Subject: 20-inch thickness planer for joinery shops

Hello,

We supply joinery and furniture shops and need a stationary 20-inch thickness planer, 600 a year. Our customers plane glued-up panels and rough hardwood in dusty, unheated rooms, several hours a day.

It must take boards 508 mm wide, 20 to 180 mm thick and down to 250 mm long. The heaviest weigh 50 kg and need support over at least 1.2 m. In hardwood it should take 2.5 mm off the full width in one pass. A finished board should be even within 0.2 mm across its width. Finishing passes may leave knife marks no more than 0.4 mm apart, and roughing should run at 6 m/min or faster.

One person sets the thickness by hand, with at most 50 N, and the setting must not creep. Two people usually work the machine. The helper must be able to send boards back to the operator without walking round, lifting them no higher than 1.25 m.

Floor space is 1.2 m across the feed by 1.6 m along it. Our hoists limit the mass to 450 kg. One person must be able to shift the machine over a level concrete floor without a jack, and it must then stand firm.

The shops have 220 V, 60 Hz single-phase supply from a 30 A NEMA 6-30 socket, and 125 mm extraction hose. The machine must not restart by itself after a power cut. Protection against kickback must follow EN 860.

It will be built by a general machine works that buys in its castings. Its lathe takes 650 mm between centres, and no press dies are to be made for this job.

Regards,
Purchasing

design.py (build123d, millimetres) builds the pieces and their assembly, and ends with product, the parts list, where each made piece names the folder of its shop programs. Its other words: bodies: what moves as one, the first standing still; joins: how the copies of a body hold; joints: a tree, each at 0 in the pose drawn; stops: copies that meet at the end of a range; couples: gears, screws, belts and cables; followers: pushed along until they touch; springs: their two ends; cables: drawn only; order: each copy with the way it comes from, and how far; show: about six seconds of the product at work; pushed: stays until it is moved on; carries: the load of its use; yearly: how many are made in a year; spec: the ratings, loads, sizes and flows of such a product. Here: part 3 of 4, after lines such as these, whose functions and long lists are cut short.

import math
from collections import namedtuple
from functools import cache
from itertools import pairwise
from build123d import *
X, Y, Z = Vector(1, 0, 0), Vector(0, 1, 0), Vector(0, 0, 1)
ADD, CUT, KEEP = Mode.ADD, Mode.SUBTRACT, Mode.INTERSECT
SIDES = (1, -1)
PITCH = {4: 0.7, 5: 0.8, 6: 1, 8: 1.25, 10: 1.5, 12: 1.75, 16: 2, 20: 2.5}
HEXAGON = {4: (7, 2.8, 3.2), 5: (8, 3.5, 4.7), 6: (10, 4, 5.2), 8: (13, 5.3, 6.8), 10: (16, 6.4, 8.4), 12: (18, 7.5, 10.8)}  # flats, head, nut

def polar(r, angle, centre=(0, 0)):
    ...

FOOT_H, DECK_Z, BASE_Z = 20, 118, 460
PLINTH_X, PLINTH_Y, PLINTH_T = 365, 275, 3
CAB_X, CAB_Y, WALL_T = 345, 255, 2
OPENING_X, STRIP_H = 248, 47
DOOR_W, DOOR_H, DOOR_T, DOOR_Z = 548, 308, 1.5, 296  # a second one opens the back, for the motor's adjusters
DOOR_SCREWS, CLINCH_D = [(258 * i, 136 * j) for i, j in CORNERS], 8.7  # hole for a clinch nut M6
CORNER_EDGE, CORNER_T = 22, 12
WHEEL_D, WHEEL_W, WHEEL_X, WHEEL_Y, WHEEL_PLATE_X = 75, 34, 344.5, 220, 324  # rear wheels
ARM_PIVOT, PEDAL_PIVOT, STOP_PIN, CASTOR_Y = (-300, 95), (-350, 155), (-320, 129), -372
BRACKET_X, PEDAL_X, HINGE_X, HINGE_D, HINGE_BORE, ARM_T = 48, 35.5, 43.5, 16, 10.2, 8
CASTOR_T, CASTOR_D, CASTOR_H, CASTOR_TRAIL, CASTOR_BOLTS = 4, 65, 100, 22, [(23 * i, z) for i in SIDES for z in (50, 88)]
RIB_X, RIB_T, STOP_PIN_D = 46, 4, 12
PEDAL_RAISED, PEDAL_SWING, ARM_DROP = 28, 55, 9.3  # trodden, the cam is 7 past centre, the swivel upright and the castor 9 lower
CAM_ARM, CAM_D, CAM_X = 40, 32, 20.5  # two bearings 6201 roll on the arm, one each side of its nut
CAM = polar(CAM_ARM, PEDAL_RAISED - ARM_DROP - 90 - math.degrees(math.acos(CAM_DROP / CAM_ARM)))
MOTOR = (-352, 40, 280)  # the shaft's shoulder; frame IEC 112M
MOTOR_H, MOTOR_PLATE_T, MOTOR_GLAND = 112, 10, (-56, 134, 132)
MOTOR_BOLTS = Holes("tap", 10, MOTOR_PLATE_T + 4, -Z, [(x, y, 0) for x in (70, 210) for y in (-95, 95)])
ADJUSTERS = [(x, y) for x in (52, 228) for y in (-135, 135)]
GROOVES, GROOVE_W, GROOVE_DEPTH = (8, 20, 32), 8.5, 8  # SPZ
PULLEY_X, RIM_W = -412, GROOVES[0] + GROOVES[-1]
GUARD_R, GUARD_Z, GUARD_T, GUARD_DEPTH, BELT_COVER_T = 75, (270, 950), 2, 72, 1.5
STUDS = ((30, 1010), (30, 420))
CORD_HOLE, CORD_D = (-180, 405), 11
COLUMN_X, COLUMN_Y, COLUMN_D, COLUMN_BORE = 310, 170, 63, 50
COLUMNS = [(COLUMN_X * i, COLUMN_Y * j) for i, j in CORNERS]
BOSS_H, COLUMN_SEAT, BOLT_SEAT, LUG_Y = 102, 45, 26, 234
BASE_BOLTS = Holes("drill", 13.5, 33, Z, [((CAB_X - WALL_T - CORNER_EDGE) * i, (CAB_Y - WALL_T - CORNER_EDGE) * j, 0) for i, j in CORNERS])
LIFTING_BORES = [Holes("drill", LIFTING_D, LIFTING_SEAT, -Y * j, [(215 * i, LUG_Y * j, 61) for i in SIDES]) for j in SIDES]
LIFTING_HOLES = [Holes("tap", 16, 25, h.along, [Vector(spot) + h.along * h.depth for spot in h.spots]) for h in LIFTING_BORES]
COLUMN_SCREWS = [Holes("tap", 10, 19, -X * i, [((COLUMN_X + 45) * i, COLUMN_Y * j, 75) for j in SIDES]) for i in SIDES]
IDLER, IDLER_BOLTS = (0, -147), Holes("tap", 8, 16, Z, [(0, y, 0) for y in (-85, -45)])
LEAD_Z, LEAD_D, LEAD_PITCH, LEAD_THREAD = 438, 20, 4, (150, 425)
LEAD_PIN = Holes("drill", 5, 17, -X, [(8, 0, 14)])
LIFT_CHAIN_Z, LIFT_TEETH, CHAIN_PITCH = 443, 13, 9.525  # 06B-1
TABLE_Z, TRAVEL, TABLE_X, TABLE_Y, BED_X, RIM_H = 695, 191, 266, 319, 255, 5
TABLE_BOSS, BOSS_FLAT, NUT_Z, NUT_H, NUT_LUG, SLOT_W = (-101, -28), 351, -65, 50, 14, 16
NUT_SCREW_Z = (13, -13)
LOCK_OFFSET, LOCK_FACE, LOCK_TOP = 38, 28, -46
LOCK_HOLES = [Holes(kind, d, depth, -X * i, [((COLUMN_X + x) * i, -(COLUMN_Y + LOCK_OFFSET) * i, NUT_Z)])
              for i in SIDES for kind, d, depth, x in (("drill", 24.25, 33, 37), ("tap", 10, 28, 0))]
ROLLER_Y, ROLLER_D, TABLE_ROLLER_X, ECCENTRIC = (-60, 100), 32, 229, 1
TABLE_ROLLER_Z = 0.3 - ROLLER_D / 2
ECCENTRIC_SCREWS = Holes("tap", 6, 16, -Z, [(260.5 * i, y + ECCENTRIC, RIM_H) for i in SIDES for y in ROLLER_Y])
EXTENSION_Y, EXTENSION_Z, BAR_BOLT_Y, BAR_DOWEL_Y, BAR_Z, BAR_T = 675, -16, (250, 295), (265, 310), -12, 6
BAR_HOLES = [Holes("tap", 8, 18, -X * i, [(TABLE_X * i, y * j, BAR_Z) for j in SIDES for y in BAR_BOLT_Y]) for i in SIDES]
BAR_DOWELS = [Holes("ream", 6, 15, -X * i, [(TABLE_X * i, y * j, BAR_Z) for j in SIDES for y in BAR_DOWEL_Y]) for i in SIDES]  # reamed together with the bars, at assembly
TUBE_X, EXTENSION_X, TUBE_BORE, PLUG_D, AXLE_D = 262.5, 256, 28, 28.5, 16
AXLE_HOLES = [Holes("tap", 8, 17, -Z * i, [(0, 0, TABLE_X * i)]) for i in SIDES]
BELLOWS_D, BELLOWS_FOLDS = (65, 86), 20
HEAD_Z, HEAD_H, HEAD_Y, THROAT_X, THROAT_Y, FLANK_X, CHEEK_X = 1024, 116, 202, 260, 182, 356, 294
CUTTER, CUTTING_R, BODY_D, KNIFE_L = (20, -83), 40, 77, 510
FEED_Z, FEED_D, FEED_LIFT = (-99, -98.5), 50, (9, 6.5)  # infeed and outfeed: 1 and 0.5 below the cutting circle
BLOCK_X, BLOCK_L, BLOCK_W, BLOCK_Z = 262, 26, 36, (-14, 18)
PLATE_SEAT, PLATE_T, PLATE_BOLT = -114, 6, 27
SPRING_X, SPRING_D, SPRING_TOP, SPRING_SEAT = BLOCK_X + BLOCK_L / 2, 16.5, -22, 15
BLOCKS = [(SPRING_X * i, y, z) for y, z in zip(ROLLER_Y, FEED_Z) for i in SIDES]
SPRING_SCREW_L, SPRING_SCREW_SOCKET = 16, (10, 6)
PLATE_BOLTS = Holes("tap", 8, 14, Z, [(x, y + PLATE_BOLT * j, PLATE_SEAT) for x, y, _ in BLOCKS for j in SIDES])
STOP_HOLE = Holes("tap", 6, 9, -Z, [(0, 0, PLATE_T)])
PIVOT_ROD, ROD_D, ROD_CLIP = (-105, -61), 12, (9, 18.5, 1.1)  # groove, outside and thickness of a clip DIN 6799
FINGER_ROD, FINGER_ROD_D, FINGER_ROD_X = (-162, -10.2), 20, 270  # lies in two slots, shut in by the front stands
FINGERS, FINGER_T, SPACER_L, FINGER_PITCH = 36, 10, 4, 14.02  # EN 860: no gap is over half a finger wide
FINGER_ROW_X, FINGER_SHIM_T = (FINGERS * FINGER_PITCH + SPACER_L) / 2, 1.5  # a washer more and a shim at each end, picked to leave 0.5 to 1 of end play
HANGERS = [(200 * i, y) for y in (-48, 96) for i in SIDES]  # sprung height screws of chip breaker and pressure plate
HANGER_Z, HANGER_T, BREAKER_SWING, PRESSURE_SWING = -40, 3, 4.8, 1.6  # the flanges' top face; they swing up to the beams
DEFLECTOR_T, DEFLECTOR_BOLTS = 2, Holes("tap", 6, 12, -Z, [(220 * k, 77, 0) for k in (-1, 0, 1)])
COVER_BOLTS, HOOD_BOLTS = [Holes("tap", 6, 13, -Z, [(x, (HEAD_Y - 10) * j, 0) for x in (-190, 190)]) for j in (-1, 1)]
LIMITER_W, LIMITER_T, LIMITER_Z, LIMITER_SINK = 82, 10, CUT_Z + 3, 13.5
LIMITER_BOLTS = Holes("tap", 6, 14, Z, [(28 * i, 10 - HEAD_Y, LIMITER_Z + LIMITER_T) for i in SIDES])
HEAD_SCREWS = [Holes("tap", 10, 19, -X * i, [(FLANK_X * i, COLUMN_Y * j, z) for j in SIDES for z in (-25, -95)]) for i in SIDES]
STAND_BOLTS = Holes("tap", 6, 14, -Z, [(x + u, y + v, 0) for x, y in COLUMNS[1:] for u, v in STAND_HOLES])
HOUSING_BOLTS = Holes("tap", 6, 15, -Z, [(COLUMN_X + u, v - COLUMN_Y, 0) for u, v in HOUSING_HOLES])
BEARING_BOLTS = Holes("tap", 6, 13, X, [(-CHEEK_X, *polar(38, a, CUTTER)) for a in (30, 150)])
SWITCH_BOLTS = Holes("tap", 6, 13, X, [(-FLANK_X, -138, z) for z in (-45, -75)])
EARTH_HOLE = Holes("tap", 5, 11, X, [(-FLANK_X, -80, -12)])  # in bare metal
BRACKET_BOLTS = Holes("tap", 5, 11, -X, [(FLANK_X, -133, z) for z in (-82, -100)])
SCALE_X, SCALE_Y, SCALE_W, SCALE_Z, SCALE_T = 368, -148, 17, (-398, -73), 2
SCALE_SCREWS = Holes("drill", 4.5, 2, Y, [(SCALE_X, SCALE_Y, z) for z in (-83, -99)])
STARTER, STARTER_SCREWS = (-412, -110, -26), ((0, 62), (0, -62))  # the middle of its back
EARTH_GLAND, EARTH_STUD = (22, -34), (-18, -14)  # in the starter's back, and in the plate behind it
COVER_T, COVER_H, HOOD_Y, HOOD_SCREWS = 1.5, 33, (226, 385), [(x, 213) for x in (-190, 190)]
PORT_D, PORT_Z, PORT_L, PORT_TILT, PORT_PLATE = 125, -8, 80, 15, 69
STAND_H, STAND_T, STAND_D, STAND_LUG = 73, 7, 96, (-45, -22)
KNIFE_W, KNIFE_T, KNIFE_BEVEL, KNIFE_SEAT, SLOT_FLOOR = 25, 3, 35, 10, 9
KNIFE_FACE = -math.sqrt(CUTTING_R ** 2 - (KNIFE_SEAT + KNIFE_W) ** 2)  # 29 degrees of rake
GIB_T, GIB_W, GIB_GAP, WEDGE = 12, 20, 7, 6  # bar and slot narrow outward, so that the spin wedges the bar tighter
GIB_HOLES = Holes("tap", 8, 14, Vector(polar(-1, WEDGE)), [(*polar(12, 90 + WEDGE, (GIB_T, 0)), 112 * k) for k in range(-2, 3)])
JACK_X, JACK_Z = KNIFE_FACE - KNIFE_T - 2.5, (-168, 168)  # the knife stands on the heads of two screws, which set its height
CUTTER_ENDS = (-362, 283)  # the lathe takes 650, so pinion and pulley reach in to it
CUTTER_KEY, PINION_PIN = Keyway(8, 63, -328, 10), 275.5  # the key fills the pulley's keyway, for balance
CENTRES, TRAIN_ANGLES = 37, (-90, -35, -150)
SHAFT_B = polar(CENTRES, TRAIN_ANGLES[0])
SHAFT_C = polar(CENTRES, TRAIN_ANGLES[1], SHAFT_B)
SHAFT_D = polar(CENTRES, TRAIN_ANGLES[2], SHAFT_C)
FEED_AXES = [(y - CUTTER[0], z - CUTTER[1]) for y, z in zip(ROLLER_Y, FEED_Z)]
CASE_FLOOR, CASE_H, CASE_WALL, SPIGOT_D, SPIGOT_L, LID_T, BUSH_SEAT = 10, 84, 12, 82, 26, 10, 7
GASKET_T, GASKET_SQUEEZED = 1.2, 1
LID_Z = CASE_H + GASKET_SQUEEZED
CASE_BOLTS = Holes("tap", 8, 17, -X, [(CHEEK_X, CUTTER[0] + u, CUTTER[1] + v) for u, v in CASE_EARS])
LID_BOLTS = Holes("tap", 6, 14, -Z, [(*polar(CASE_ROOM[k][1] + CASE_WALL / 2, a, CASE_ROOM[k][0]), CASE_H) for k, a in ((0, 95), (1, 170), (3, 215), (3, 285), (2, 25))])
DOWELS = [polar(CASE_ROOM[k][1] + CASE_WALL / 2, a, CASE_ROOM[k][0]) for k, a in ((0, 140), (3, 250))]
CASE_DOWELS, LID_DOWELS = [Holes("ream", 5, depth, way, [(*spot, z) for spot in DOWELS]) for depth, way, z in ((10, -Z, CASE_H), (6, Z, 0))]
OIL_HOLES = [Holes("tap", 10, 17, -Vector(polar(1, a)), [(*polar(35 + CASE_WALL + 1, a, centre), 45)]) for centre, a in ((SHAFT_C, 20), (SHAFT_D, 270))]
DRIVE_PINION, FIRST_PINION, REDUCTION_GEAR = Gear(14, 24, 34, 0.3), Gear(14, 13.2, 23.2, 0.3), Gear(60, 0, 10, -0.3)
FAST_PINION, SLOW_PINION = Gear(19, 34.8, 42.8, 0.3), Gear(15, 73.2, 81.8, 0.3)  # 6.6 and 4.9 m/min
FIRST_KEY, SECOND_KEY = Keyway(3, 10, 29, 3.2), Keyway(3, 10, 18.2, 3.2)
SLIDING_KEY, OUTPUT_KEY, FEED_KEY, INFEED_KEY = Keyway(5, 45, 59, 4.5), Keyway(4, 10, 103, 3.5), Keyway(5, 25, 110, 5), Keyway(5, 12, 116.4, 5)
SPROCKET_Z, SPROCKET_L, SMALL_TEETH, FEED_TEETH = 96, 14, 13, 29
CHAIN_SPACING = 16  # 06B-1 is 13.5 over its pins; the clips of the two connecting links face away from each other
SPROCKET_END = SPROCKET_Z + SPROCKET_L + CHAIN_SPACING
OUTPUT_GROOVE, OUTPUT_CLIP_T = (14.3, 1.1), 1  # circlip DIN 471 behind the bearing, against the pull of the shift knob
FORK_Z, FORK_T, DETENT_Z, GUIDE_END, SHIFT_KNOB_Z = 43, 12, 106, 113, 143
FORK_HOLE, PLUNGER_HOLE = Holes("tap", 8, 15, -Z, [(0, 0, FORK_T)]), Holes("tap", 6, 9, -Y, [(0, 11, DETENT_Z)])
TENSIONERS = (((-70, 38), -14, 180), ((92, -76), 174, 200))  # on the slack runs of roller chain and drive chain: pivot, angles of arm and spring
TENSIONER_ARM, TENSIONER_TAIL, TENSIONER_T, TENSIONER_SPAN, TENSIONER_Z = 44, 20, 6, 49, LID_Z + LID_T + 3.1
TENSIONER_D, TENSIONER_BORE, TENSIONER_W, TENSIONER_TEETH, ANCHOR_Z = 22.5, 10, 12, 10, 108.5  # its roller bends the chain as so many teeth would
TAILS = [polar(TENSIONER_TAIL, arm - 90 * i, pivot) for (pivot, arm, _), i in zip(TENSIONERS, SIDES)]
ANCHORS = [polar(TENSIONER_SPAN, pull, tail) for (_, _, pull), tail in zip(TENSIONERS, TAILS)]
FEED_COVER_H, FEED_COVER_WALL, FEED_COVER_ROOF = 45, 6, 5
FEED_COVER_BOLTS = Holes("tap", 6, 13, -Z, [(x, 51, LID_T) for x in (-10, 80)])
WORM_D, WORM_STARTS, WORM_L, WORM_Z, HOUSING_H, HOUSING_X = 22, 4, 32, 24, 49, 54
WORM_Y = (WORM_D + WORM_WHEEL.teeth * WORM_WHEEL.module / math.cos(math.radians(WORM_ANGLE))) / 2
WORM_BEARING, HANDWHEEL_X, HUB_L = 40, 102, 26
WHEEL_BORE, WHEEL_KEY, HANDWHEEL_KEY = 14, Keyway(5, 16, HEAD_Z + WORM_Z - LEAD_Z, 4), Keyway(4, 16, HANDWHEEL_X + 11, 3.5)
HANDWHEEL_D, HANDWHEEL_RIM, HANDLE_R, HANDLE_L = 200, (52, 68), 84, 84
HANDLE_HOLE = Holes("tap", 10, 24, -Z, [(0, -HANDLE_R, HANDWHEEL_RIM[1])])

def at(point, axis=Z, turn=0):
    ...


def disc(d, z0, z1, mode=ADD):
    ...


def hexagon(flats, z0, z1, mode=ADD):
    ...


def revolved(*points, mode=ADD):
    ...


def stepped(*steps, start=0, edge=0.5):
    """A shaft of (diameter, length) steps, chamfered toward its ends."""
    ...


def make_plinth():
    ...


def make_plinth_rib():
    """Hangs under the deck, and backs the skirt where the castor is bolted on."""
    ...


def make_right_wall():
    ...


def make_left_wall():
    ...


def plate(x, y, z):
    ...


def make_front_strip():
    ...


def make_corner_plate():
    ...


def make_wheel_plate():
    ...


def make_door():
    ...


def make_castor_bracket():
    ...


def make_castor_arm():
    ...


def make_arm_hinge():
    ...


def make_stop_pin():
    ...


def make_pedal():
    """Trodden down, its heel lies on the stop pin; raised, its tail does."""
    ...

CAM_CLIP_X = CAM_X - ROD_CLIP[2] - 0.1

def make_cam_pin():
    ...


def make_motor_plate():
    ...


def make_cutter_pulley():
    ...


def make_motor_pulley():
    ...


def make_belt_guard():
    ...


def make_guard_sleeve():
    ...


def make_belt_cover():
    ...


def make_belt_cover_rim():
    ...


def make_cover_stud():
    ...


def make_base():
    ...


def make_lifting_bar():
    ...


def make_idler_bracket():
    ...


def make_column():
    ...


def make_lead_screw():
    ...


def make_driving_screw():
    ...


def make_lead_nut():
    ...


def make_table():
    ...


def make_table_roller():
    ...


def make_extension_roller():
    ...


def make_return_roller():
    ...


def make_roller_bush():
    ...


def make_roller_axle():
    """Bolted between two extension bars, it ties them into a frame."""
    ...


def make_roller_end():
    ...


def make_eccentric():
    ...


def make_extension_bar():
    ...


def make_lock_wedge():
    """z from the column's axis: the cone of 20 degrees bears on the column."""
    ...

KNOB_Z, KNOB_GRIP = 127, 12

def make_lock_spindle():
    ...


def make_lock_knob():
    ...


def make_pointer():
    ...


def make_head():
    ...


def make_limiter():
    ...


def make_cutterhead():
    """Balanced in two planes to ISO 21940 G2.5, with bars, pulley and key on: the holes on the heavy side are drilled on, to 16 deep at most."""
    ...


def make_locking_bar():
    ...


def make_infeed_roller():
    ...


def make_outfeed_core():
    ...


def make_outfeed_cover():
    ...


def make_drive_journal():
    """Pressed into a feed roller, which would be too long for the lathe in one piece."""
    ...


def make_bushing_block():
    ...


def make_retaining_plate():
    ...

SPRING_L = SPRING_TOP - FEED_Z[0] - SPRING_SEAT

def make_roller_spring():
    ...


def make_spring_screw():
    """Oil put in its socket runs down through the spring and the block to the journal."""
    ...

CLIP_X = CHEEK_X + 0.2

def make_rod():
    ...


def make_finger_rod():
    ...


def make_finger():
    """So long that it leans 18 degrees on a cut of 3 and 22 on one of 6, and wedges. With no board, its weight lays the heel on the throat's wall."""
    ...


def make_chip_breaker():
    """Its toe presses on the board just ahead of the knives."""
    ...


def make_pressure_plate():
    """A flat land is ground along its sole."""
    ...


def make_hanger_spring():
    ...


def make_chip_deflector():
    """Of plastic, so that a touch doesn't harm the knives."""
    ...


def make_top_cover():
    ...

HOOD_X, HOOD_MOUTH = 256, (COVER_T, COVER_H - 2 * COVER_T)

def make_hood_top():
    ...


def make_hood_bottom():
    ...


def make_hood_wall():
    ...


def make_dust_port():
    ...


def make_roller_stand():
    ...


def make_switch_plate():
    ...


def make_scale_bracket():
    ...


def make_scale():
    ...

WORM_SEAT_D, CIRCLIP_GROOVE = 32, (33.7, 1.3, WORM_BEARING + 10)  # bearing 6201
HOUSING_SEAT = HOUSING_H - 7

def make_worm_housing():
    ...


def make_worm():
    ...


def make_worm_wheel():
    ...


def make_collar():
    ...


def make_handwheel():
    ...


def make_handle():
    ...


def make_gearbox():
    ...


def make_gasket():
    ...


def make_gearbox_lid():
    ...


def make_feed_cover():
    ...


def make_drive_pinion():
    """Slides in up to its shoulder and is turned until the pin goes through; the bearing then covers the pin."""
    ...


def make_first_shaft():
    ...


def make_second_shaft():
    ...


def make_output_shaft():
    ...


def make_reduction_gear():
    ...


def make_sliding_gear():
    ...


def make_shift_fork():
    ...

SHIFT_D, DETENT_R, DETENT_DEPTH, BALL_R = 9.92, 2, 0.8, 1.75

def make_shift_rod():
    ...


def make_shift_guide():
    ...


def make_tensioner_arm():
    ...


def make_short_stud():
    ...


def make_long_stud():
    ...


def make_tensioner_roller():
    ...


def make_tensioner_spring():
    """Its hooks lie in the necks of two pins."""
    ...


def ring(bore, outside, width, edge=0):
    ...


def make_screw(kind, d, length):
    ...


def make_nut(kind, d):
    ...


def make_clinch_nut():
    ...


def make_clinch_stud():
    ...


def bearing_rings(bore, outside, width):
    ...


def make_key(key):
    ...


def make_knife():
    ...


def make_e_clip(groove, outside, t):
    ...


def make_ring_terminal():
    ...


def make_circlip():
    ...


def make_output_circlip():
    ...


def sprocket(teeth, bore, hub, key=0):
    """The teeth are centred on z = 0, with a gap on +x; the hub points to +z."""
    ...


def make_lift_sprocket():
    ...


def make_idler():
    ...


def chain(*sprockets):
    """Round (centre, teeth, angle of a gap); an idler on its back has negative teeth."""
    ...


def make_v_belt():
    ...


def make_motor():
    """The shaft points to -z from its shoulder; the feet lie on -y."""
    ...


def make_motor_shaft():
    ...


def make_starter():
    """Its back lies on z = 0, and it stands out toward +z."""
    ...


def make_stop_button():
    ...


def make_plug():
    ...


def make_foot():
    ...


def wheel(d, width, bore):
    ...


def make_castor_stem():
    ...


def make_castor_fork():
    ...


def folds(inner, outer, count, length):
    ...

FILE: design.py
def make_bellows():
    zigzag = folds(BELLOWS_D[0], BELLOWS_D[1] - 3.6, BELLOWS_FOLDS, HEAD_Z - HEAD_H - TABLE_Z - TABLE_BOSS[1])
    with BuildPart() as p:
        revolved(*zigzag, *[(r + 1.8, z) for r, z in zigzag[::-1]])
    return p.part


def make_lower_bellows():
    length = TABLE_Z + TABLE_BOSS[0] - BASE_Z - BOSS_H
    with BuildPart() as p:
        revolved((33, 0), *folds(80, 84, 8, length), (33, length))
    return p.part


def make_grommet():
    with BuildPart() as p:
        stepped((25, 3), (20, WALL_T), (25, 3), start=-3)
        disc(CORD_D + 1, -3, 6, CUT)
    return p.part


def make_shoulder_screw(d, length):
    """ISO 7379, from the shoulder's end."""
    screw, screw_l, head, head_l = {8: (6, 11, 13, 5.5), 10: (8, 13, 16, 7)}[d]
    with BuildPart() as p:
        stepped((screw, screw_l), (d - 0.03, length), (head, head_l), start=-screw_l)
        hexagon(d / 2, length + 3, length + head_l, CUT)
    return p.part


def make_pin(*steps, start=0):
    with BuildPart() as p:
        stepped(*steps, start=start)
    return p.part


def make_anchor_pin(length):
    """From the middle of its neck."""
    return make_pin((5, length - 3.8), (3.5, 1.6), (5, 2.2), start=3 - length)


def make_plunger_body():
    with BuildPart() as p:
        disc(6, 0, 15)
        disc(3.6, 0, 9, CUT)
        hexagon(3, 12.6, 15, CUT)
    return p.part


def make_plunger_ball():
    with BuildPart() as p:
        Sphere(BALL_R)
    return p.part


def make_ball_knob():
    with BuildPart() as p:
        with Locations((0, 0, 10)):
            Sphere(12.5)
        split(bisect_by=Plane.XY)
        disc(6, 0, 12, CUT)
    return p.part


# ---- Assembly

HEAD, TABLE, BASE = Pos(0, 0, HEAD_Z), Pos(0, 0, TABLE_Z), Pos(0, 0, BASE_Z)
CUTTER_AXIS = (CUTTER[0], HEAD_Z + CUTTER[1])
CASE = at((CHEEK_X, *CUTTER_AXIS), X)
LID = CASE * Pos(0, 0, LID_Z)
HOUSING = Pos(COLUMN_X, -COLUMN_Y, HEAD_Z)
WORM = HOUSING * at((0, WORM_Y, WORM_Z), X)
HANDWHEEL = WORM * Pos(0, 0, HANDWHEEL_X)
HANDLE = HANDWHEEL * Pos(HANDLE_HOLE.spots[0])
POSTS = [Pos(x, y) * Rot(0, 0, 180 * (x < 0)) for x, y in COLUMNS]
LOCKS = [Rot(0, 0, a) * TABLE * at((COLUMN_X, -COLUMN_Y - LOCK_OFFSET, NUT_Z), X) for a in (0, 180)]
MOTOR_PLATE = Pos(MOTOR[0], MOTOR[1], MOTOR[2] - MOTOR_H)
FACES = [Rot(0, 0, a) * at((0, -CAB_Y, 0), -Y) for a in (0, 180)]
DOORS = [face * Pos(0, DOOR_Z) for face in FACES]
GUARD_X = -FLANK_X - GUARD_T
FEEDS = [HEAD * at((0, y, z), X) for y, z in zip(ROLLER_Y, FEED_Z)]
FEED_DRIVES = [CASE * Pos(*axis) for axis in FEED_AXES]
TABLE_ROLLERS = [TABLE * at((0, y, TABLE_ROLLER_Z), X) for y in ROLLER_Y]
IDLE_ROLLERS = [at((0, y * j, z), X) for y, z in ((EXTENSION_Y, TABLE_Z + EXTENSION_Z), (COLUMN_Y, HEAD_Z + STAND_H)) for j in (-1, 1)]
FLIP = Rot(180, 0, 0)
ENDS = [Location(), FLIP]
PLUG = (-250, 480, 24)
STARTER_BOX = HEAD * at(STARTER, -Y)
EARTHS = [HEAD * at(EARTH_HOLE.spots[0], -X, 90), STARTER_BOX * at((*EARTH_STUD, -3), -Z, 90)]
ARM, PEDAL = Pos(0, *ARM_PIVOT) * Rot(-ARM_DROP, 0, 0), Pos(0, *PEDAL_PIVOT) * Rot(-PEDAL_RAISED, 0, 0)
CAMS = [PEDAL * at((0, *CAM), X * i) for i in SIDES]

CASTOR = ARM * Pos(0, CASTOR_Y - ARM_PIVOT[0], -ARM_T / 2)
CASTOR_AXLE = CASTOR * at((0, CASTOR_TRAIL, CASTOR_D / 2 - CASTOR_H), X)
CORNER_PLATES = [((PLINTH_X - PLINTH_T - CORNER_EDGE) * i, -PLINTH_Y + PLINTH_T + CORNER_EDGE, FOOT_H) for i in SIDES]

CORNER_PLATES += [(x, y, BASE_Z - CORNER_T) for x, y, _ in BASE_BOLTS.spots]


def meshed(angle, teeth, mate, toward):
    """The angle of a gear whose mate lies that way from it, at the given angle."""
    return toward + (180 - (angle - toward - 180) * mate) / teeth


TURN_C = TRAIN_ANGLES[2]
TURN_B = meshed(TURN_C, FIRST_PINION.teeth, REDUCTION_GEAR.teeth, TRAIN_ANGLES[1])
TURN_A = meshed(TURN_B, DRIVE_PINION.teeth, REDUCTION_GEAR.teeth, TRAIN_ANGLES[0])
CUTTERHEAD = at((0, *CUTTER_AXIS), X, TURN_A)
SLOTS = [CUTTERHEAD * Rot(0, 0, 120 * k) for k in range(3)]
FIRST, SECOND, OUTPUT = [CASE * Pos(*c) * Rot(0, 0, a) for c, a in ((SHAFT_B, TURN_B), (SHAFT_C, TURN_C), (SHAFT_D, TURN_C))]
CHAIN_Z = [z - 2.65 for z in (SPROCKET_Z + SPROCKET_L, SPROCKET_END)]
JOCKEYS = [polar(TENSIONER_ARM, arm, pivot) for pivot, arm, _ in TENSIONERS]
TENSIONER_PIVOTS = [CASE * Pos(*pivot, LID_Z + LID_T) for pivot, _, _ in TENSIONERS]
TENSIONER_STUDS = [CASE * Pos(*spot, TENSIONER_Z + TENSIONER_T / 2) for spot in JOCKEYS]
TENSIONER_SPRINGS = [CASE * at((*polar(2.5, pull, tail), ANCHOR_Z), Vector(polar(1, pull))) for (_, _, pull), tail in zip(TENSIONERS, TAILS)]


def seats(*groups, lift=0):
    """Places for screws in these holes, their heads lifted by what they clamp."""
    return [at(Vector(spot) - holes.along * lift, -holes.along) for holes in groups for spot in holes.spots]


def point(place, offset=(0, 0, 0)):
    return [round(v, 3) for v in (place * Pos(offset)).position]


if __name__ == "__main__":
    corner_plate, strip, wheel_plate, foot, clinch_nut = make_corner_plate(), make_front_strip(), make_wheel_plate(), make_foot(), make_clinch_nut()
    rear_wheel, door_washer, lifting_bar, column, lead_nut = wheel(WHEEL_D, WHEEL_W, 10.2), ring(6.4, 18, 1.6), make_lifting_bar(), make_column(), make_lead_nut()
    lead_screw, lift_sprocket, sprocket_pin, bellows, lower_bellows = make_lead_screw(), make_lift_sprocket(), ring(3, 5, 28), make_bellows(), make_lower_bellows()
    screw_bearing, roller_bearing, worm_bearing = bearing_rings(15, 35, 11), bearing_rings(12, 28, 8), bearing_rings(12, 32, 10)
    left_bearing, right_bearing, output_bearing = bearing_rings(30, 62, 16), bearing_rings(25, 52, 15), bearing_rings(15, 32, 9)
    table_roller, eccentric, bar, roller_end, door, washer = make_table_roller(), make_eccentric(), make_extension_bar(), make_roller_end(), make_door(), ring(6.4, 12, 1.6)
    extension_roller, return_roller, roller_bush, roller_axle = make_extension_roller(), make_return_roller(), make_roller_bush(), make_roller_axle()
    wedge, spindle, knob, stand, knife, locking_bar = make_lock_wedge(), make_lock_spindle(), make_lock_knob(), make_roller_stand(), make_knife(), make_locking_bar()
    journal, bushing_block, retaining_plate, spring, spring_screw = make_drive_journal(), make_bushing_block(), make_retaining_plate(), make_roller_spring(), make_spring_screw()
    hanger_spring, e_clip, finger, spacer, gear, bush = make_hanger_spring(), make_e_clip(*ROD_CLIP), make_finger(), ring(21, 32, SPACER_L), make_reduction_gear(), ring(8, 12, 10, 0.4)
    feed_sprocket, feed_washer, end_washer = sprocket(FEED_TEETH, 16, CHAIN_SPACING, 5), ring(6.4, 20, 1.5), ring(5.3, 20, 1.2)
    belt, rim, stud, bearing_washer, rib = make_v_belt(), make_belt_cover_rim(), make_cover_stud(), ring(6.4, 18, 1.6), make_plinth_rib()
    tensioner_arm, tensioner_roller, tensioner_spring = make_tensioner_arm(), make_tensioner_roller(), make_tensioner_spring()
    terminal, earth_washer = make_ring_terminal(), ring(5.3, 10, 1)
    assembly = Compound(children=[
        Pos(0, 0, DECK_Z) * make_plinth(),  # Plinth-1
        *[at((RIB_X * i - RIB_T / 2, 0, DECK_Z - PLINTH_T), X) * rib for i in SIDES],  # Plinth rib
        Pos(0, 0, DECK_Z) * make_right_wall(),  # Right wall-1
        Pos(0, 0, DECK_Z) * make_left_wall(),  # Left wall-1
        *[FACES[0] * Pos(0, z, -WALL_T) * strip for z in (DECK_Z, BASE_Z - STRIP_H)],  # Front strip
        *[FACES[1] * Pos(0, z, -WALL_T) * strip for z in (DECK_Z, BASE_Z - STRIP_H)],  # Rear strip
        *[Pos(spot) * Rot(0, 0, a) * corner_plate for spot, a in zip(CORNER_PLATES, (-90, 180, -90, 0, 90, 180))],  # Corner plate
        *[at((WHEEL_PLATE_X * i - 3, WHEEL_Y, WHEEL_D / 2), X) * wheel_plate for i in SIDES],  # Wheel plate
        *[Pos(x, y) * foot for x, y, _ in CORNER_PLATES[:2]],  # Foot
        *[at((WHEEL_X * i, WHEEL_Y, WHEEL_D / 2), X) * rear_wheel for i in SIDES],  # Rear wheel
        *[at((PLINTH_X * i, WHEEL_Y, WHEEL_D / 2), X * i) * make_screw("ISO4014", 10, 65) for i in SIDES],  # Axle bolt
        *[at(((WHEEL_PLATE_X - 3) * i, WHEEL_Y, WHEEL_D / 2), -X * i) * make_nut("ISO7040", 10) for i in SIDES],  # Axle nut
        *[place * door for place in DOORS],  # Door
        *[place * at((*spot, -WALL_T), -Z) * clinch_nut for place in DOORS for spot in DOOR_SCREWS],  # Door nut
        *[place * Pos(*spot, DOOR_T) * door_washer for place in DOORS for spot in DOOR_SCREWS],  # Door washer
        *[place * Pos(*spot, DOOR_T + 1.6) * make_screw("ISO7380", 6, 12) for place in DOORS for spot in DOOR_SCREWS],  # Door screw
        Location() * make_castor_bracket(),  # Castor bracket-1
        at((0, *STOP_PIN), X) * make_stop_pin(),  # Stop pin-1
        *[at((x, -PLINTH_Y - CASTOR_T, z), -Y) * make_screw("ISO4017", 10, 20) for x, z in CASTOR_BOLTS],  # Castor bolt
        *[at((x, PLINTH_T - PLINTH_Y, z), Y) * make_nut("ISO7040", 10) for x, z in CASTOR_BOLTS],  # Castor nut
        ARM * make_castor_arm(),  # Castor arm-1
        at((-HINGE_X, *ARM_PIVOT), X) * make_arm_hinge(),  # Arm hinge-1
        PEDAL * make_pedal(),  # Pedal-1
        CAMS[0] * make_cam_pin(),  # Cam pin-1
        *[place * Pos(0, 0, CAM_CLIP_X + 0.05) * e_clip for place in CAMS],  # Cam clip
        *[place * Pos(0, 0, CAM_X) * worm_bearing[0] for place in CAMS],  # Cam bearing inner
        *[place * Pos(0, 0, CAM_X) * worm_bearing[1] for place in CAMS],  # Cam bearing outer
        *[place * Pos(0, 0, CAM_X + 10) * ring(12.1, 18, 1) for place in CAMS],  # Cam shim
        *[at((PEDAL_X * i, *PEDAL_PIVOT), X * i) * ring(10.5, 16, 8) for i in SIDES],  # Pedal spacer
        *[at((BRACKET_X, *pivot), X) * make_screw("ISO4014", 10, 120) for pivot in (ARM_PIVOT, PEDAL_PIVOT)],  # Pivot bolt
        *[at((-BRACKET_X, *pivot), -X) * make_nut("ISO7040", 10) for pivot in (ARM_PIVOT, PEDAL_PIVOT)],  # Pivot nut
        CASTOR * make_castor_stem(),  # Castor stem-1
        CASTOR * make_castor_fork(),  # Castor fork-1
        CASTOR_AXLE * wheel(CASTOR_D, 44, 10.2),  # Castor wheel-1
        CASTOR * Pos(0, 0, ARM_T) * make_nut("ISO4035", 12),  # Stem nut-1
        *[at((MOTOR[0] + x, MOTOR[1] + y, DECK_Z - PLINTH_T), -Z) * make_screw("ISO4017", 12, 90) for x, y in ADJUSTERS],  # Adjuster
        *[Pos(MOTOR[0] + x, MOTOR[1] + y, z) * make_nut("ISO4035", 12) for z in (DECK_Z, MOTOR[2] - MOTOR_H - MOTOR_PLATE_T - 6) for x, y in ADJUSTERS],  # Adjuster lock nut
        *[MOTOR_PLATE * Pos(spot) * make_nut("ISO4032", 12) for spot in ADJUSTERS],  # Adjuster nut
        MOTOR_PLATE * make_motor_plate(),  # Motor plate-1
        at(MOTOR, X) * make_motor(),  # Motor-1
        at(MOTOR, X) * make_motor_shaft(),  # Motor shaft-1
        *[MOTOR_PLATE * seat * make_screw("ISO4017", 10, 25) for seat in seats(MOTOR_BOLTS, lift=14)],  # Motor bolt
        at((-CAB_X, *CORD_HOLE), X) * make_grommet(),  # Grommet-1

        BASE * make_base(),  # Base-1
        *[Pos(x, y, BASE_Z + BOLT_SEAT) * make_screw("ISO4762", 12, 40) for x, y, _ in BASE_BOLTS.spots],  # Base bolt
        *[BASE * seat * lifting_bar for seat in seats(*LIFTING_BORES)],  # Lifting bar
        *[post * Pos(0, 0, BASE_Z + COLUMN_SEAT) * column for post in POSTS],  # Column
        *[post * BASE * at((COLUMN_D / 2 + 9.97, 0, COLUMN_SCREWS[0].spots[0][2]), X) * make_screw("ISO4026", 10, 10) for post in POSTS],  # Base set screw
        *[post * Pos(0, 0, BASE_Z + COLUMN_SEAT - 11) * screw_bearing[0] for post in POSTS],  # Screw bearing inner
        *[post * Pos(0, 0, BASE_Z + COLUMN_SEAT - 11) * screw_bearing[1] for post in POSTS],  # Screw bearing outer
        POSTS[0] * Pos(0, 0, LEAD_Z) * make_driving_screw(),  # Driving screw-1
        *[post * Pos(0, 0, LEAD_Z) * lead_screw for post in POSTS[1:]],  # Lead screw
        *[post * Pos(0, 0, LIFT_CHAIN_Z) * lift_sprocket for post in POSTS],  # Lift sprocket
        *[post * at((-14, 0, LEAD_Z + LEAD_PIN.spots[0][2]), X) * sprocket_pin for post in POSTS],  # Sprocket pin
        Pos(*IDLER, BASE_Z - 8) * make_idler_bracket(),  # Idler bracket-1
        *[BASE * seat * make_screw("ISO4017", 8, 20) for seat in seats(IDLER_BOLTS, lift=8)],  # Idler bolt
        Pos(*IDLER, LIFT_CHAIN_Z) * make_idler(),  # Idler-1
        at((*IDLER, BASE_Z - 8), -Z) * make_shoulder_screw(10, 16),  # Idler screw-1
        Pos(0, 0, LIFT_CHAIN_Z) * chain(*[(c, LIFT_TEETH, 180 * (c[0] < 0)) for c in COLUMNS], (IDLER, -LIFT_TEETH, 0)),  # Lift chain-1
        *[post * Pos(0, 0, BASE_Z + BOSS_H) * lower_bellows for post in POSTS],  # Lower bellows
        *[post * TABLE * Pos(0, 0, TABLE_BOSS[1]) * bellows for post in POSTS],  # Bellows

        TABLE * make_table(),  # Table-1
        *[post * TABLE * Pos(0, 0, NUT_Z) * lead_nut for post in POSTS],  # Lead nut
        *[post * TABLE * at((BOSS_FLAT - COLUMN_X + 1.5 * (post is POSTS[0]), 0, NUT_Z + z), X) * make_screw("ISO4762", 6, 20) for post in POSTS for z in NUT_SCREW_Z],  # Nut screw
        TABLE * Pos(BOSS_FLAT, -COLUMN_Y, NUT_Z) * make_pointer(),  # Pointer-1
        *[place * table_roller for place in TABLE_ROLLERS],  # Table roller
        *[place * end * Pos(0, 0, TABLE_ROLLER_X - 8) * roller_bearing[0] for place in TABLE_ROLLERS for end in ENDS],  # Roller bearing inner
        *[place * end * Pos(0, 0, TABLE_ROLLER_X - 8) * roller_bearing[1] for place in TABLE_ROLLERS for end in ENDS],  # Roller bearing outer
        *[place * end * Pos(ECCENTRIC, 0, TABLE_ROLLER_X - 8) * eccentric for place in TABLE_ROLLERS for end in ENDS],  # Eccentric
        *[TABLE * Pos(x, y, TABLE_ROLLER_Z + 19.98) * make_screw("ISO4026", 6, 10) for x, y, _ in ECCENTRIC_SCREWS.spots],  # Eccentric screw
        *[TABLE * Rot(0, 0, 180 * (j < 0)) * at(((TABLE_X + BAR_T / 2) * i * j, 0, 0), X) * bar for i in SIDES for j in SIDES],  # Extension bar
        *[TABLE * seat * make_screw("ISO4017", 8, 20) for seat in seats(*BAR_HOLES, lift=BAR_T)],  # Extension bolt
        *[TABLE * seat * make_pin((6.01, 20), start=-20) for seat in seats(*BAR_DOWELS, lift=BAR_T)],  # Bar dowel
        *[place * extension_roller for place in IDLE_ROLLERS[:2]],  # Extension roller
        *[place * end * Pos(0, 0, EXTENSION_X) * roller_bush for place in IDLE_ROLLERS[:2] for end in ENDS],  # Roller bush
        *[place * roller_axle for place in IDLE_ROLLERS[:2]],  # Roller axle
        *[place * seat * make_screw("ISO4017", 8, 20) for seat in seats(*AXLE_HOLES, lift=BAR_T) for place in IDLE_ROLLERS[:2]],  # Roller bolt
        *[place * return_roller for place in IDLE_ROLLERS[2:]],  # Return roller
        *[place * end * Pos(0, 0, TUBE_X) * roller_end for place in IDLE_ROLLERS[2:] for end in ENDS],  # Roller end
        *[place * wedge for place in LOCKS],  # Lock wedge
        *[place * spindle for place in LOCKS],  # Lock spindle
        *[place * Pos(0, 0, KNOB_Z) * knob for place in LOCKS],  # Lock knob

        HEAD * make_head(),  # Head-1
        *[post * HEAD * at((COLUMN_D / 2 + 11.97, 0, z), X) * make_screw("ISO4026", 10, 12) for post in POSTS for _, _, z in HEAD_SCREWS[0].spots[:2]],  # Head set screw
        HEAD * Pos(0, 10 - HEAD_Y, LIMITER_Z) * make_limiter(),  # Depth limiter-1
        *[HEAD * seat * make_screw("ISO10642", 6, 20) for seat in seats(LIMITER_BOLTS, lift=LIMITER_T)],  # Limiter screw
        CUTTERHEAD * make_cutterhead(),  # Cutterhead-1
        *[place * Pos(KNIFE_FACE, KNIFE_SEAT) * Rot(0, -90, 0) * knife for place in SLOTS],  # Knife
        *[place * at((JACK_X, KNIFE_SEAT - 5, z), Y) * make_screw("ISO4762", 5, 10) for place in SLOTS for z in JACK_Z],  # Jack screw
        *[place * Pos(KNIFE_FACE, SLOT_FLOOR) * locking_bar for place in SLOTS],  # Locking bar
        *[place * Pos(KNIFE_FACE, SLOT_FLOOR) * seat * make_screw("ISO4017", 8, 10) for place in SLOTS for seat in seats(GIB_HOLES, lift=GIB_GAP - HEXAGON[8][1])],  # Locking bolt
        CUTTERHEAD * Pos(0, 0, -CHEEK_X) * left_bearing[0],  # Left bearing inner-1
        CUTTERHEAD * Pos(0, 0, -CHEEK_X) * left_bearing[1],  # Left bearing outer-1

        *[HEAD * seat * bearing_washer for seat in seats(BEARING_BOLTS)],  # Bearing washer
        *[HEAD * seat * make_screw("ISO4762", 6, 12) for seat in seats(BEARING_BOLTS, lift=1.6)],  # Bearing screw
        CUTTERHEAD * Pos(0, 0, CUTTER_ENDS[1] - 15) * right_bearing[0],  # Right bearing inner-1

        CUTTERHEAD * Pos(0, 0, CUTTER_ENDS[1] - 15) * right_bearing[1],  # Right bearing outer-1
        CUTTERHEAD * Pos(0, 0, CHEEK_X) * make_drive_pinion(),  # Drive pinion-1
        CUTTERHEAD * at((0, -12, PINION_PIN), Y) * ring(2.4, 4, 24),  # Pinion pin-1
        CUTTERHEAD * make_key(CUTTER_KEY),  # Pulley key-1
        CUTTERHEAD * Pos(0, 0, PULLEY_X) * make_cutter_pulley(),  # Cutter pulley-1
        CUTTERHEAD * at((0, 0, CUTTER_ENDS[0] - 1), -Z) * ring(8.4, 34, 3),  # Cutter washer-1
        CUTTERHEAD * at((0, 0, CUTTER_ENDS[0] - 4), -Z) * make_screw("ISO4762", 8, 20),  # Cutter bolt-1
        at((PULLEY_X, *MOTOR[1:]), X) * make_motor_pulley(),  # Motor pulley-1
        at((PULLEY_X, *MOTOR[1:]), -X) * ring(10.5, 40, 3),  # Motor washer-1
        at((PULLEY_X - 3, *MOTOR[1:]), -X) * make_screw("ISO4017", 10, 20),  # Motor pulley bolt-1
        *[at((PULLEY_X + x, 0, 0), X) * belt for x in GROOVES],  # V-belt
        at((GUARD_X, 0, 0), X) * make_belt_guard(),  # Belt guard-1
        at((-FLANK_X, *CUTTER_AXIS), X) * make_guard_sleeve(),  # Guard sleeve-1
        at((-FLANK_X, *STUDS[1]), X) * ring(8.4, 16, FLANK_X - CAB_X),  # Guard spacer-1
        *[at((GUARD_X, *spot), -X) * stud for spot in STUDS],  # Cover stud
        at((WALL_T - CAB_X, *STUDS[1]), X) * make_nut("ISO4032", 8),  # Stud nut-1
        at((GUARD_X - GUARD_DEPTH - BELT_COVER_T, 0, 0), X) * make_belt_cover(),  # Belt cover-1
        *[at((GUARD_X - GUARD_DEPTH, MOTOR[1], sum(GUARD_Z) / 2), X, a) * rim for a in (0, 180)],  # Belt cover rim
        *[at((GUARD_X - GUARD_DEPTH - BELT_COVER_T, *spot), -X) * make_nut("DIN1587", 8) for spot in STUDS],  # Cover nut

        FEEDS[0] * make_infeed_roller(),  # Infeed roller-1
        FEEDS[1] * make_outfeed_core(),  # Outfeed roller-1
        FEEDS[1] * make_outfeed_cover(),  # Outfeed rubber-1
        *[place * journal for place in FEED_DRIVES],  # Drive journal
        *[HEAD * Pos(x, y, z) * Rot(0, 0, 180 * (x < 0)) * bushing_block for x, y, z in BLOCKS],  # Bushing block
        *[HEAD * Pos(x, y, PLATE_SEAT - PLATE_T) * retaining_plate for x, y, _ in BLOCKS],  # Retaining plate
        *[HEAD * seat * make_screw("ISO4762", 8, 16) for seat in seats(PLATE_BOLTS, lift=PLATE_T)],  # Plate bolt
        *[HEAD * at((x, y, z + BLOCK_Z[0] - 16), -Z) * make_screw("ISO4026", 6, 16) for x, y, z in BLOCKS],  # Stop screw
        *[HEAD * at((x, y, PLATE_SEAT - PLATE_T), -Z) * make_nut("ISO4032", 6) for x, y, _ in BLOCKS],  # Stop nut
        *[HEAD * Pos(x, y, z + SPRING_SEAT) * spring for x, y, z in BLOCKS],  # Roller spring
        *[HEAD * Pos(x, y, z + SPRING_SEAT + SPRING_L + SPRING_SCREW_L) * spring_screw for x, y, z in BLOCKS],  # Spring screw
        HEAD * at((0, *PIVOT_ROD), X) * make_rod(),  # Rod-1
        *[HEAD * at((CLIP_X * i, *PIVOT_ROD), X * i, 180) * e_clip for i in SIDES],  # E-clip
        HEAD * at((0, *FINGER_ROD), X) * make_finger_rod(),  # Finger rod-1
        *[HEAD * at(((k - (FINGERS - 1) / 2) * FINGER_PITCH - FINGER_T / 2, *FINGER_ROD), X) * finger for k in range(FINGERS)],  # Finger
        *[HEAD * at(((k - FINGERS / 2) * FINGER_PITCH - SPACER_L / 2, *FINGER_ROD), X) * spacer for k in range(FINGERS + 1)],  # Finger spacer
        *[HEAD * at((FINGER_ROW_X * i, *FINGER_ROD), X * i) * spacer for i in SIDES],  # End spacer
        *[HEAD * at(((FINGER_ROW_X + SPACER_L) * i, *FINGER_ROD), X * i) * ring(20.1, 28, FINGER_SHIM_T) for i in SIDES],  # Finger shim
        HEAD * make_chip_breaker(),  # Chip breaker-1
        HEAD * make_pressure_plate(),  # Pressure plate-1
        *[HEAD * Pos(*spot, 14) * make_screw("ISO4017", 8, 70) for spot in HANGERS],  # Height screw
        *[HEAD * Pos(spot) * make_nut("ISO4032", 8) for spot in HANGERS],  # Height lock nut
        *[HEAD * Pos(*spot, HANGER_Z) * hanger_spring for spot in HANGERS],  # Hanger spring
        *[HEAD * at((*spot, HANGER_Z - HANGER_T), -Z) * make_nut("ISO7040", 8) for spot in HANGERS],  # Hanger nut
        HEAD * make_chip_deflector(),  # Chip deflector-1
        *[HEAD * seat * washer for seat in seats(DEFLECTOR_BOLTS, lift=DEFLECTOR_T)],  # Deflector washer
        *[HEAD * seat * make_screw("ISO4017", 6, 12) for seat in seats(DEFLECTOR_BOLTS, lift=DEFLECTOR_T + 1.6)],  # Deflector bolt
        HEAD * make_hood_bottom(),  # Hood bottom-1
        HEAD * make_hood_wall(),  # Hood wall-1
        HEAD * make_hood_top(),  # Hood top-1
        HEAD * Pos(0, HOOD_Y[1] + COVER_T, PORT_Z) * Rot(PORT_TILT - 90, 0, 0) * make_dust_port(),  # Dust port-1
        *[HEAD * at((*spot, HOOD_MOUTH[1]), -Z) * clinch_nut for spot in HOOD_SCREWS],  # Hood nut
        *[HEAD * seat * make_screw("ISO4017", 6, 12) for seat in seats(HOOD_BOLTS, lift=HOOD_MOUTH[0])],  # Hood bolt
        HEAD * make_top_cover(),  # Top cover-1
        *[HEAD * seat * make_screw("ISO7380", 6, 12) for seat in seats(COVER_BOLTS, lift=COVER_T) + [Pos(*spot, COVER_H) for spot in HOOD_SCREWS]],  # Cover screw
        *[post * HEAD * stand for post in POSTS[1:]],  # Roller stand
        *[HEAD * seat * make_screw("ISO7380", 6, 16) for seat in seats(STAND_BOLTS, lift=STAND_T)],  # Stand screw
        HEAD * make_switch_plate(),  # Switch plate-1
        *[HEAD * seat * make_screw("ISO4017", 6, 12) for seat in seats(SWITCH_BOLTS, lift=3)],  # Switch plate bolt
        STARTER_BOX * make_starter(),  # Starter-1
        STARTER_BOX * Pos(26, 16, 135) * plate((-12, 12), (-14, 14), (0, 4)),  # Start button-1
        STARTER_BOX * Pos(20, -28, 135) * make_stop_button(),  # Stop button-1
        *[STARTER_BOX * at((*spot, -3), -Z) * make_screw("ISO4762", 5, 12) for spot in STARTER_SCREWS],  # Starter screw
        *[place * terminal for place in EARTHS],  # Earth terminal
        *[place * Pos(0, 0, 1.7) * earth_washer for place in EARTHS],  # Earth washer
        EARTHS[0] * Pos(0, 0, 2.7) * make_screw("ISO4762", 5, 12),  # Earth screw-1
        EARTHS[1] * Pos(0, 0, -3) * make_clinch_stud(),  # Earth stud-1
        EARTHS[1] * Pos(0, 0, 2.7) * make_nut("ISO7040", 5),  # Earth nut-1
        at(PLUG, Y) * make_plug(),  # Plug-1
        HEAD * make_scale_bracket(),  # Scale bracket-1
        *[HEAD * seat * make_screw("ISO4762", 5, 10) for seat in seats(BRACKET_BOLTS, lift=2)],  # Bracket screw
        HEAD * at((SCALE_X, SCALE_Y, 0), -Y) * make_scale(),  # Scale-1
        *[HEAD * seat * make_screw("ISO7380", 4, 8) for seat in seats(SCALE_SCREWS, lift=SCALE_T)],  # Scale screw
        *[HEAD * at((x, y + 2, z), Y) * make_nut("ISO4032", 4) for x, y, z in SCALE_SCREWS.spots],  # Scale nut

        HOUSING * make_worm_housing(),  # Worm housing-1
        *[HEAD * seat * make_screw("ISO4762", 6, 55) for seat in seats(HOUSING_BOLTS, lift=HOUSING_SEAT)],  # Housing screw
        HOUSING * Pos(0, 0, WORM_Z) * make_worm_wheel(),  # Worm wheel-1
        POSTS[0] * Pos(0, 0, LEAD_Z) * make_key(WHEEL_KEY),  # Wheel key-1
        WORM * make_worm(),  # Worm-1
        WORM * Pos(0, 0, WORM_BEARING) * worm_bearing[0],  # Worm bearing inner-1
        WORM * Pos(0, 0, WORM_BEARING) * worm_bearing[1],  # Worm bearing outer-1
        WORM * Pos(0, 0, CIRCLIP_GROOVE[2]) * make_circlip(),  # Circlip-1
        WORM * Pos(0, 0, WORM_BEARING + 10) * make_collar(),  # Collar-1
        WORM * make_key(HANDWHEEL_KEY),  # Handwheel key-1
        HANDWHEEL * make_handwheel(),  # Handwheel-1
        *[place * end_washer for place in (HANDWHEEL * Pos(0, 0, HUB_L), OUTPUT * Pos(0, 0, SPROCKET_Z + SPROCKET_L))],  # End washer
        *[place * Pos(0, 0, 1.2) * make_screw("ISO4017", 5, 12) for place in (HANDWHEEL * Pos(0, 0, HUB_L), OUTPUT * Pos(0, 0, SPROCKET_Z + SPROCKET_L))],  # End bolt
        HANDLE * make_nut("ISO4032", 10),  # Handle nut-1
        HANDLE * Pos(0, 0, 8.7) * make_handle(),  # Handle-1
        HANDLE * Pos(0, 0, HANDLE_L - 8) * make_screw("ISO4762", 10, 90),  # Handle screw-1

        CASE * make_gearbox(),  # Gearbox-1
        *[HEAD * seat * make_screw("ISO4762", 8, 25) for seat in seats(CASE_BOLTS, lift=CASE_FLOOR)],  # Gearbox screw
        *[CASE * seat * make_screw("ISO4026", 10, 10) for seat in seats(*OIL_HOLES, lift=-1)],  # Oil plug
        *[CASE * Pos(*c, z) * bush for c, z in [(c, CASE_FLOOR - BUSH_SEAT) for c in (SHAFT_B, SHAFT_C, SHAFT_D)] + [(c, LID_Z + BUSH_SEAT - 10) for c in (SHAFT_B, SHAFT_C)]],  # Bush
        FIRST * make_first_shaft(),  # First shaft-1
        SECOND * make_second_shaft(),  # Second shaft-1
        OUTPUT * make_output_shaft(),  # Output shaft-1
        *[place * Pos(0, 0, key.middle - 5) * gear for place, key in ((FIRST, FIRST_KEY), (SECOND, SECOND_KEY))],  # Reduction gear
        FIRST * make_key(FIRST_KEY),  # First key-1
        SECOND * make_key(SECOND_KEY),  # Second key-1
        OUTPUT * make_key(SLIDING_KEY),  # Sliding key-1
        OUTPUT * make_key(OUTPUT_KEY),  # Output key-1
        OUTPUT * Pos(0, 0, FAST_PINION.z0) * make_sliding_gear(),  # Sliding gear-1
        OUTPUT * Pos(0, 0, LID_Z - OUTPUT_CLIP_T) * make_output_circlip(),  # Output circlip-1
        CASE * Pos(0, 0, FORK_Z) * make_shift_fork(),  # Shift fork-1
        CASE * make_shift_rod(),  # Shift rod-1
        CASE * make_shift_guide(),  # Shift guide-1
        CASE * at((0, 5.2, DETENT_Z), Y) * make_plunger_body(),  # Plunger-1
        CASE * Pos(0, SHIFT_D / 2 - DETENT_DEPTH + BALL_R, DETENT_Z) * make_plunger_ball(),  # Plunger ball-1
        CASE * Pos(0, 0, SHIFT_KNOB_Z) * make_ball_knob(),  # Shift knob-1
        *[CASE * Pos(*spot, CASE_H - CASE_DOWELS.depth) * make_pin((5.01, 16)) for spot in DOWELS],  # Dowel
        CASE * Pos(0, 0, CASE_H) * make_gasket(),  # Gasket-1
        LID * make_gearbox_lid(),  # Gearbox lid-1
        *[CASE * seat * make_screw("ISO7380", 6, 20) for seat in seats(LID_BOLTS, lift=GASKET_SQUEEZED + LID_T)],  # Lid screw
        OUTPUT * Pos(0, 0, LID_Z) * output_bearing[0],  # Output bearing inner-1
        OUTPUT * Pos(0, 0, LID_Z) * output_bearing[1],  # Output bearing outer-1
        OUTPUT * Pos(0, 0, CHAIN_Z[0]) * FLIP * sprocket(SMALL_TEETH, 12, SPROCKET_L, 4),  # Output sprocket-1
        FEED_DRIVES[1] * Pos(0, 0, CHAIN_Z[0]) * FLIP * sprocket(FEED_TEETH, 16, SPROCKET_L, 5),  # Inner feed sprocket-1
        *[place * Pos(0, 0, CHAIN_Z[1]) * FLIP * feed_sprocket for place in FEED_DRIVES],  # Feed sprocket
        FEED_DRIVES[0] * Pos(0, 0, SPROCKET_Z) * ring(16.2, 28, SPROCKET_L),  # Sprocket spacer-1
        FEED_DRIVES[0] * make_key(INFEED_KEY),  # Infeed key-1
        FEED_DRIVES[1] * make_key(FEED_KEY),  # Feed key-1
        *[place * Pos(0, 0, SPROCKET_END) * feed_washer for place in FEED_DRIVES],  # Feed washer
        *[place * Pos(0, 0, SPROCKET_END + 1.5) * make_screw("ISO4017", 6, 12) for place in FEED_DRIVES],  # Feed bolt
        CASE * Pos(0, 0, CHAIN_Z[0]) * chain((SHAFT_D, SMALL_TEETH, TURN_C), (JOCKEYS[1], -TENSIONER_TEETH, 0), (FEED_AXES[1], FEED_TEETH, 0)),  # Drive chain-1
        CASE * Pos(0, 0, CHAIN_Z[1]) * chain(*[(axis, FEED_TEETH, 0) for axis in FEED_AXES], (JOCKEYS[0], -TENSIONER_TEETH, 0)),  # Roller chain-1
        *[CASE * Pos(*pivot, TENSIONER_Z) * Rot(0, 0, arm) * end * tensioner_arm for (pivot, arm, _), end in zip(TENSIONERS, ENDS)],  # Tensioner arm
        *[place * Pos(0, 0, TENSIONER_T + 0.3) * ring(8.4, 16, 1.6) for place in TENSIONER_PIVOTS],  # Tensioner washer

        *[place * make_shoulder_screw(8, 8) for place in TENSIONER_PIVOTS],  # Tensioner screw
        TENSIONER_STUDS[0] * make_long_stud(),  # Long stud-1

        TENSIONER_STUDS[0] * Pos(0, 0, 0.1) * ring(10.2, 16, CHAIN_SPACING),  # Stud spacer-1
        TENSIONER_STUDS[1] * make_short_stud(),  # Short stud-1
        *[CASE * Pos(*spot, z - TENSIONER_W / 2) * tensioner_roller for spot, z in zip(JOCKEYS, CHAIN_Z[::-1])],  # Tensioner roller
        *[CASE * Pos(*spot, ANCHOR_Z) * make_anchor_pin(16) for spot in TAILS],  # Tail pin
        *[CASE * Pos(*spot, ANCHOR_Z) * make_anchor_pin(25) for spot in ANCHORS],  # Anchor pin
        *[place * tensioner_spring for place in TENSIONER_SPRINGS],  # Tensioner spring
        LID * Pos(0, 0, LID_T) * make_feed_cover(),  # Feed cover-1
        *[LID * seat * make_screw("ISO4762", 6, 55) for seat in seats(FEED_COVER_BOLTS, lift=FEED_COVER_H)],  # Feed cover screw
    ])

# ---- Product

IRON, SHEET, STEEL, C45, ALLOY, FREE = "cast iron", "steel DC01", "mild steel S235", "steel C45", "alloy steel 42CrMo4", "free-cutting steel 11SMnPb30"
GREY, DARK, WHITE, BLACK = "#8a8c8e paint", "#5c5e60 paint", "#f2f2f0 paint", "blackened steel"
PIECES = {}


def made(material, finish, *names, **more):
    for name in names:
        PIECES[name] = {"folder": name.lower().replace(" ", "_"), "material": material, "finish": finish, **more}


def bought(what, *names, **more):
    for name in names:
        PIECES[name] = {"bought": what, **more}


def thread(male, d, start, end, pitch=None):
    return {"male": male, "d": d, "pitch": pitch or PITCH[d], "from": list(start), "to": list(end)}


def male(d, z0, z1, pitch=None):
    return thread(True, d, (0, 0, z0), (0, 0, z1), pitch)


def tapped(*groups):
    return [thread(False, h.d, spot, Vector(spot) + h.along * h.depth) for h in groups if h.kind == "tap" for spot in h.spots]


def copies(name, *numbers):
    return [f"{name}-{k}" for k in numbers]


def every(name, count):
    return copies(name, *range(1, count + 1))


def one(*names):
    return [f"{name}-1" for name in names]


# Cut sheet edges within reach of a hand are deburred before painting
made(STEEL, WHITE, "Plinth", "Plinth rib", "Right wall", "Left wall", "Front strip", "Corner plate", "Wheel plate")
made(STEEL, WHITE, "Rear strip", folder="front_strip")
made(SHEET, WHITE, "Belt cover", "Belt cover rim")
made(SHEET, "#c4c5c6 paint", "Belt guard")
made(STEEL, "#c4c5c6 paint", "Guard sleeve")
made(SHEET, "#6e7072 paint", "Door")
made(SHEET, GREY, "Top cover", "Hood top", "Hood bottom", "Hood wall", "Dust port", "Scale bracket")
made(STEEL, "#3a3a3c paint", "Castor bracket", "Stop pin", "Castor arm", "Arm hinge", "Pedal", "Extension bar", "Switch plate")
made(STEEL, BLACK, "Motor plate", "Idler bracket", "Pointer", "Depth limiter", "Chip breaker", "Pressure plate", "Gearbox lid", "Tensioner arm")
made(STEEL, BLACK, "Shift fork", threads=tapped(FORK_HOLE._replace(depth=FORK_T)))
made(STEEL, BLACK, "Retaining plate", threads=tapped(STOP_HOLE._replace(depth=PLATE_T)))
made(STEEL, "steel", "Column", "Table roller")
made(STEEL, "chrome", "Extension roller")
made(STEEL, BLACK, "Return roller")
made(IRON, "#6a6c6e paint", "Base", threads=tapped(*LIFTING_HOLES))
made(IRON, "#9a9c9e paint", "Table", threads=tapped(*LOCK_HOLES))
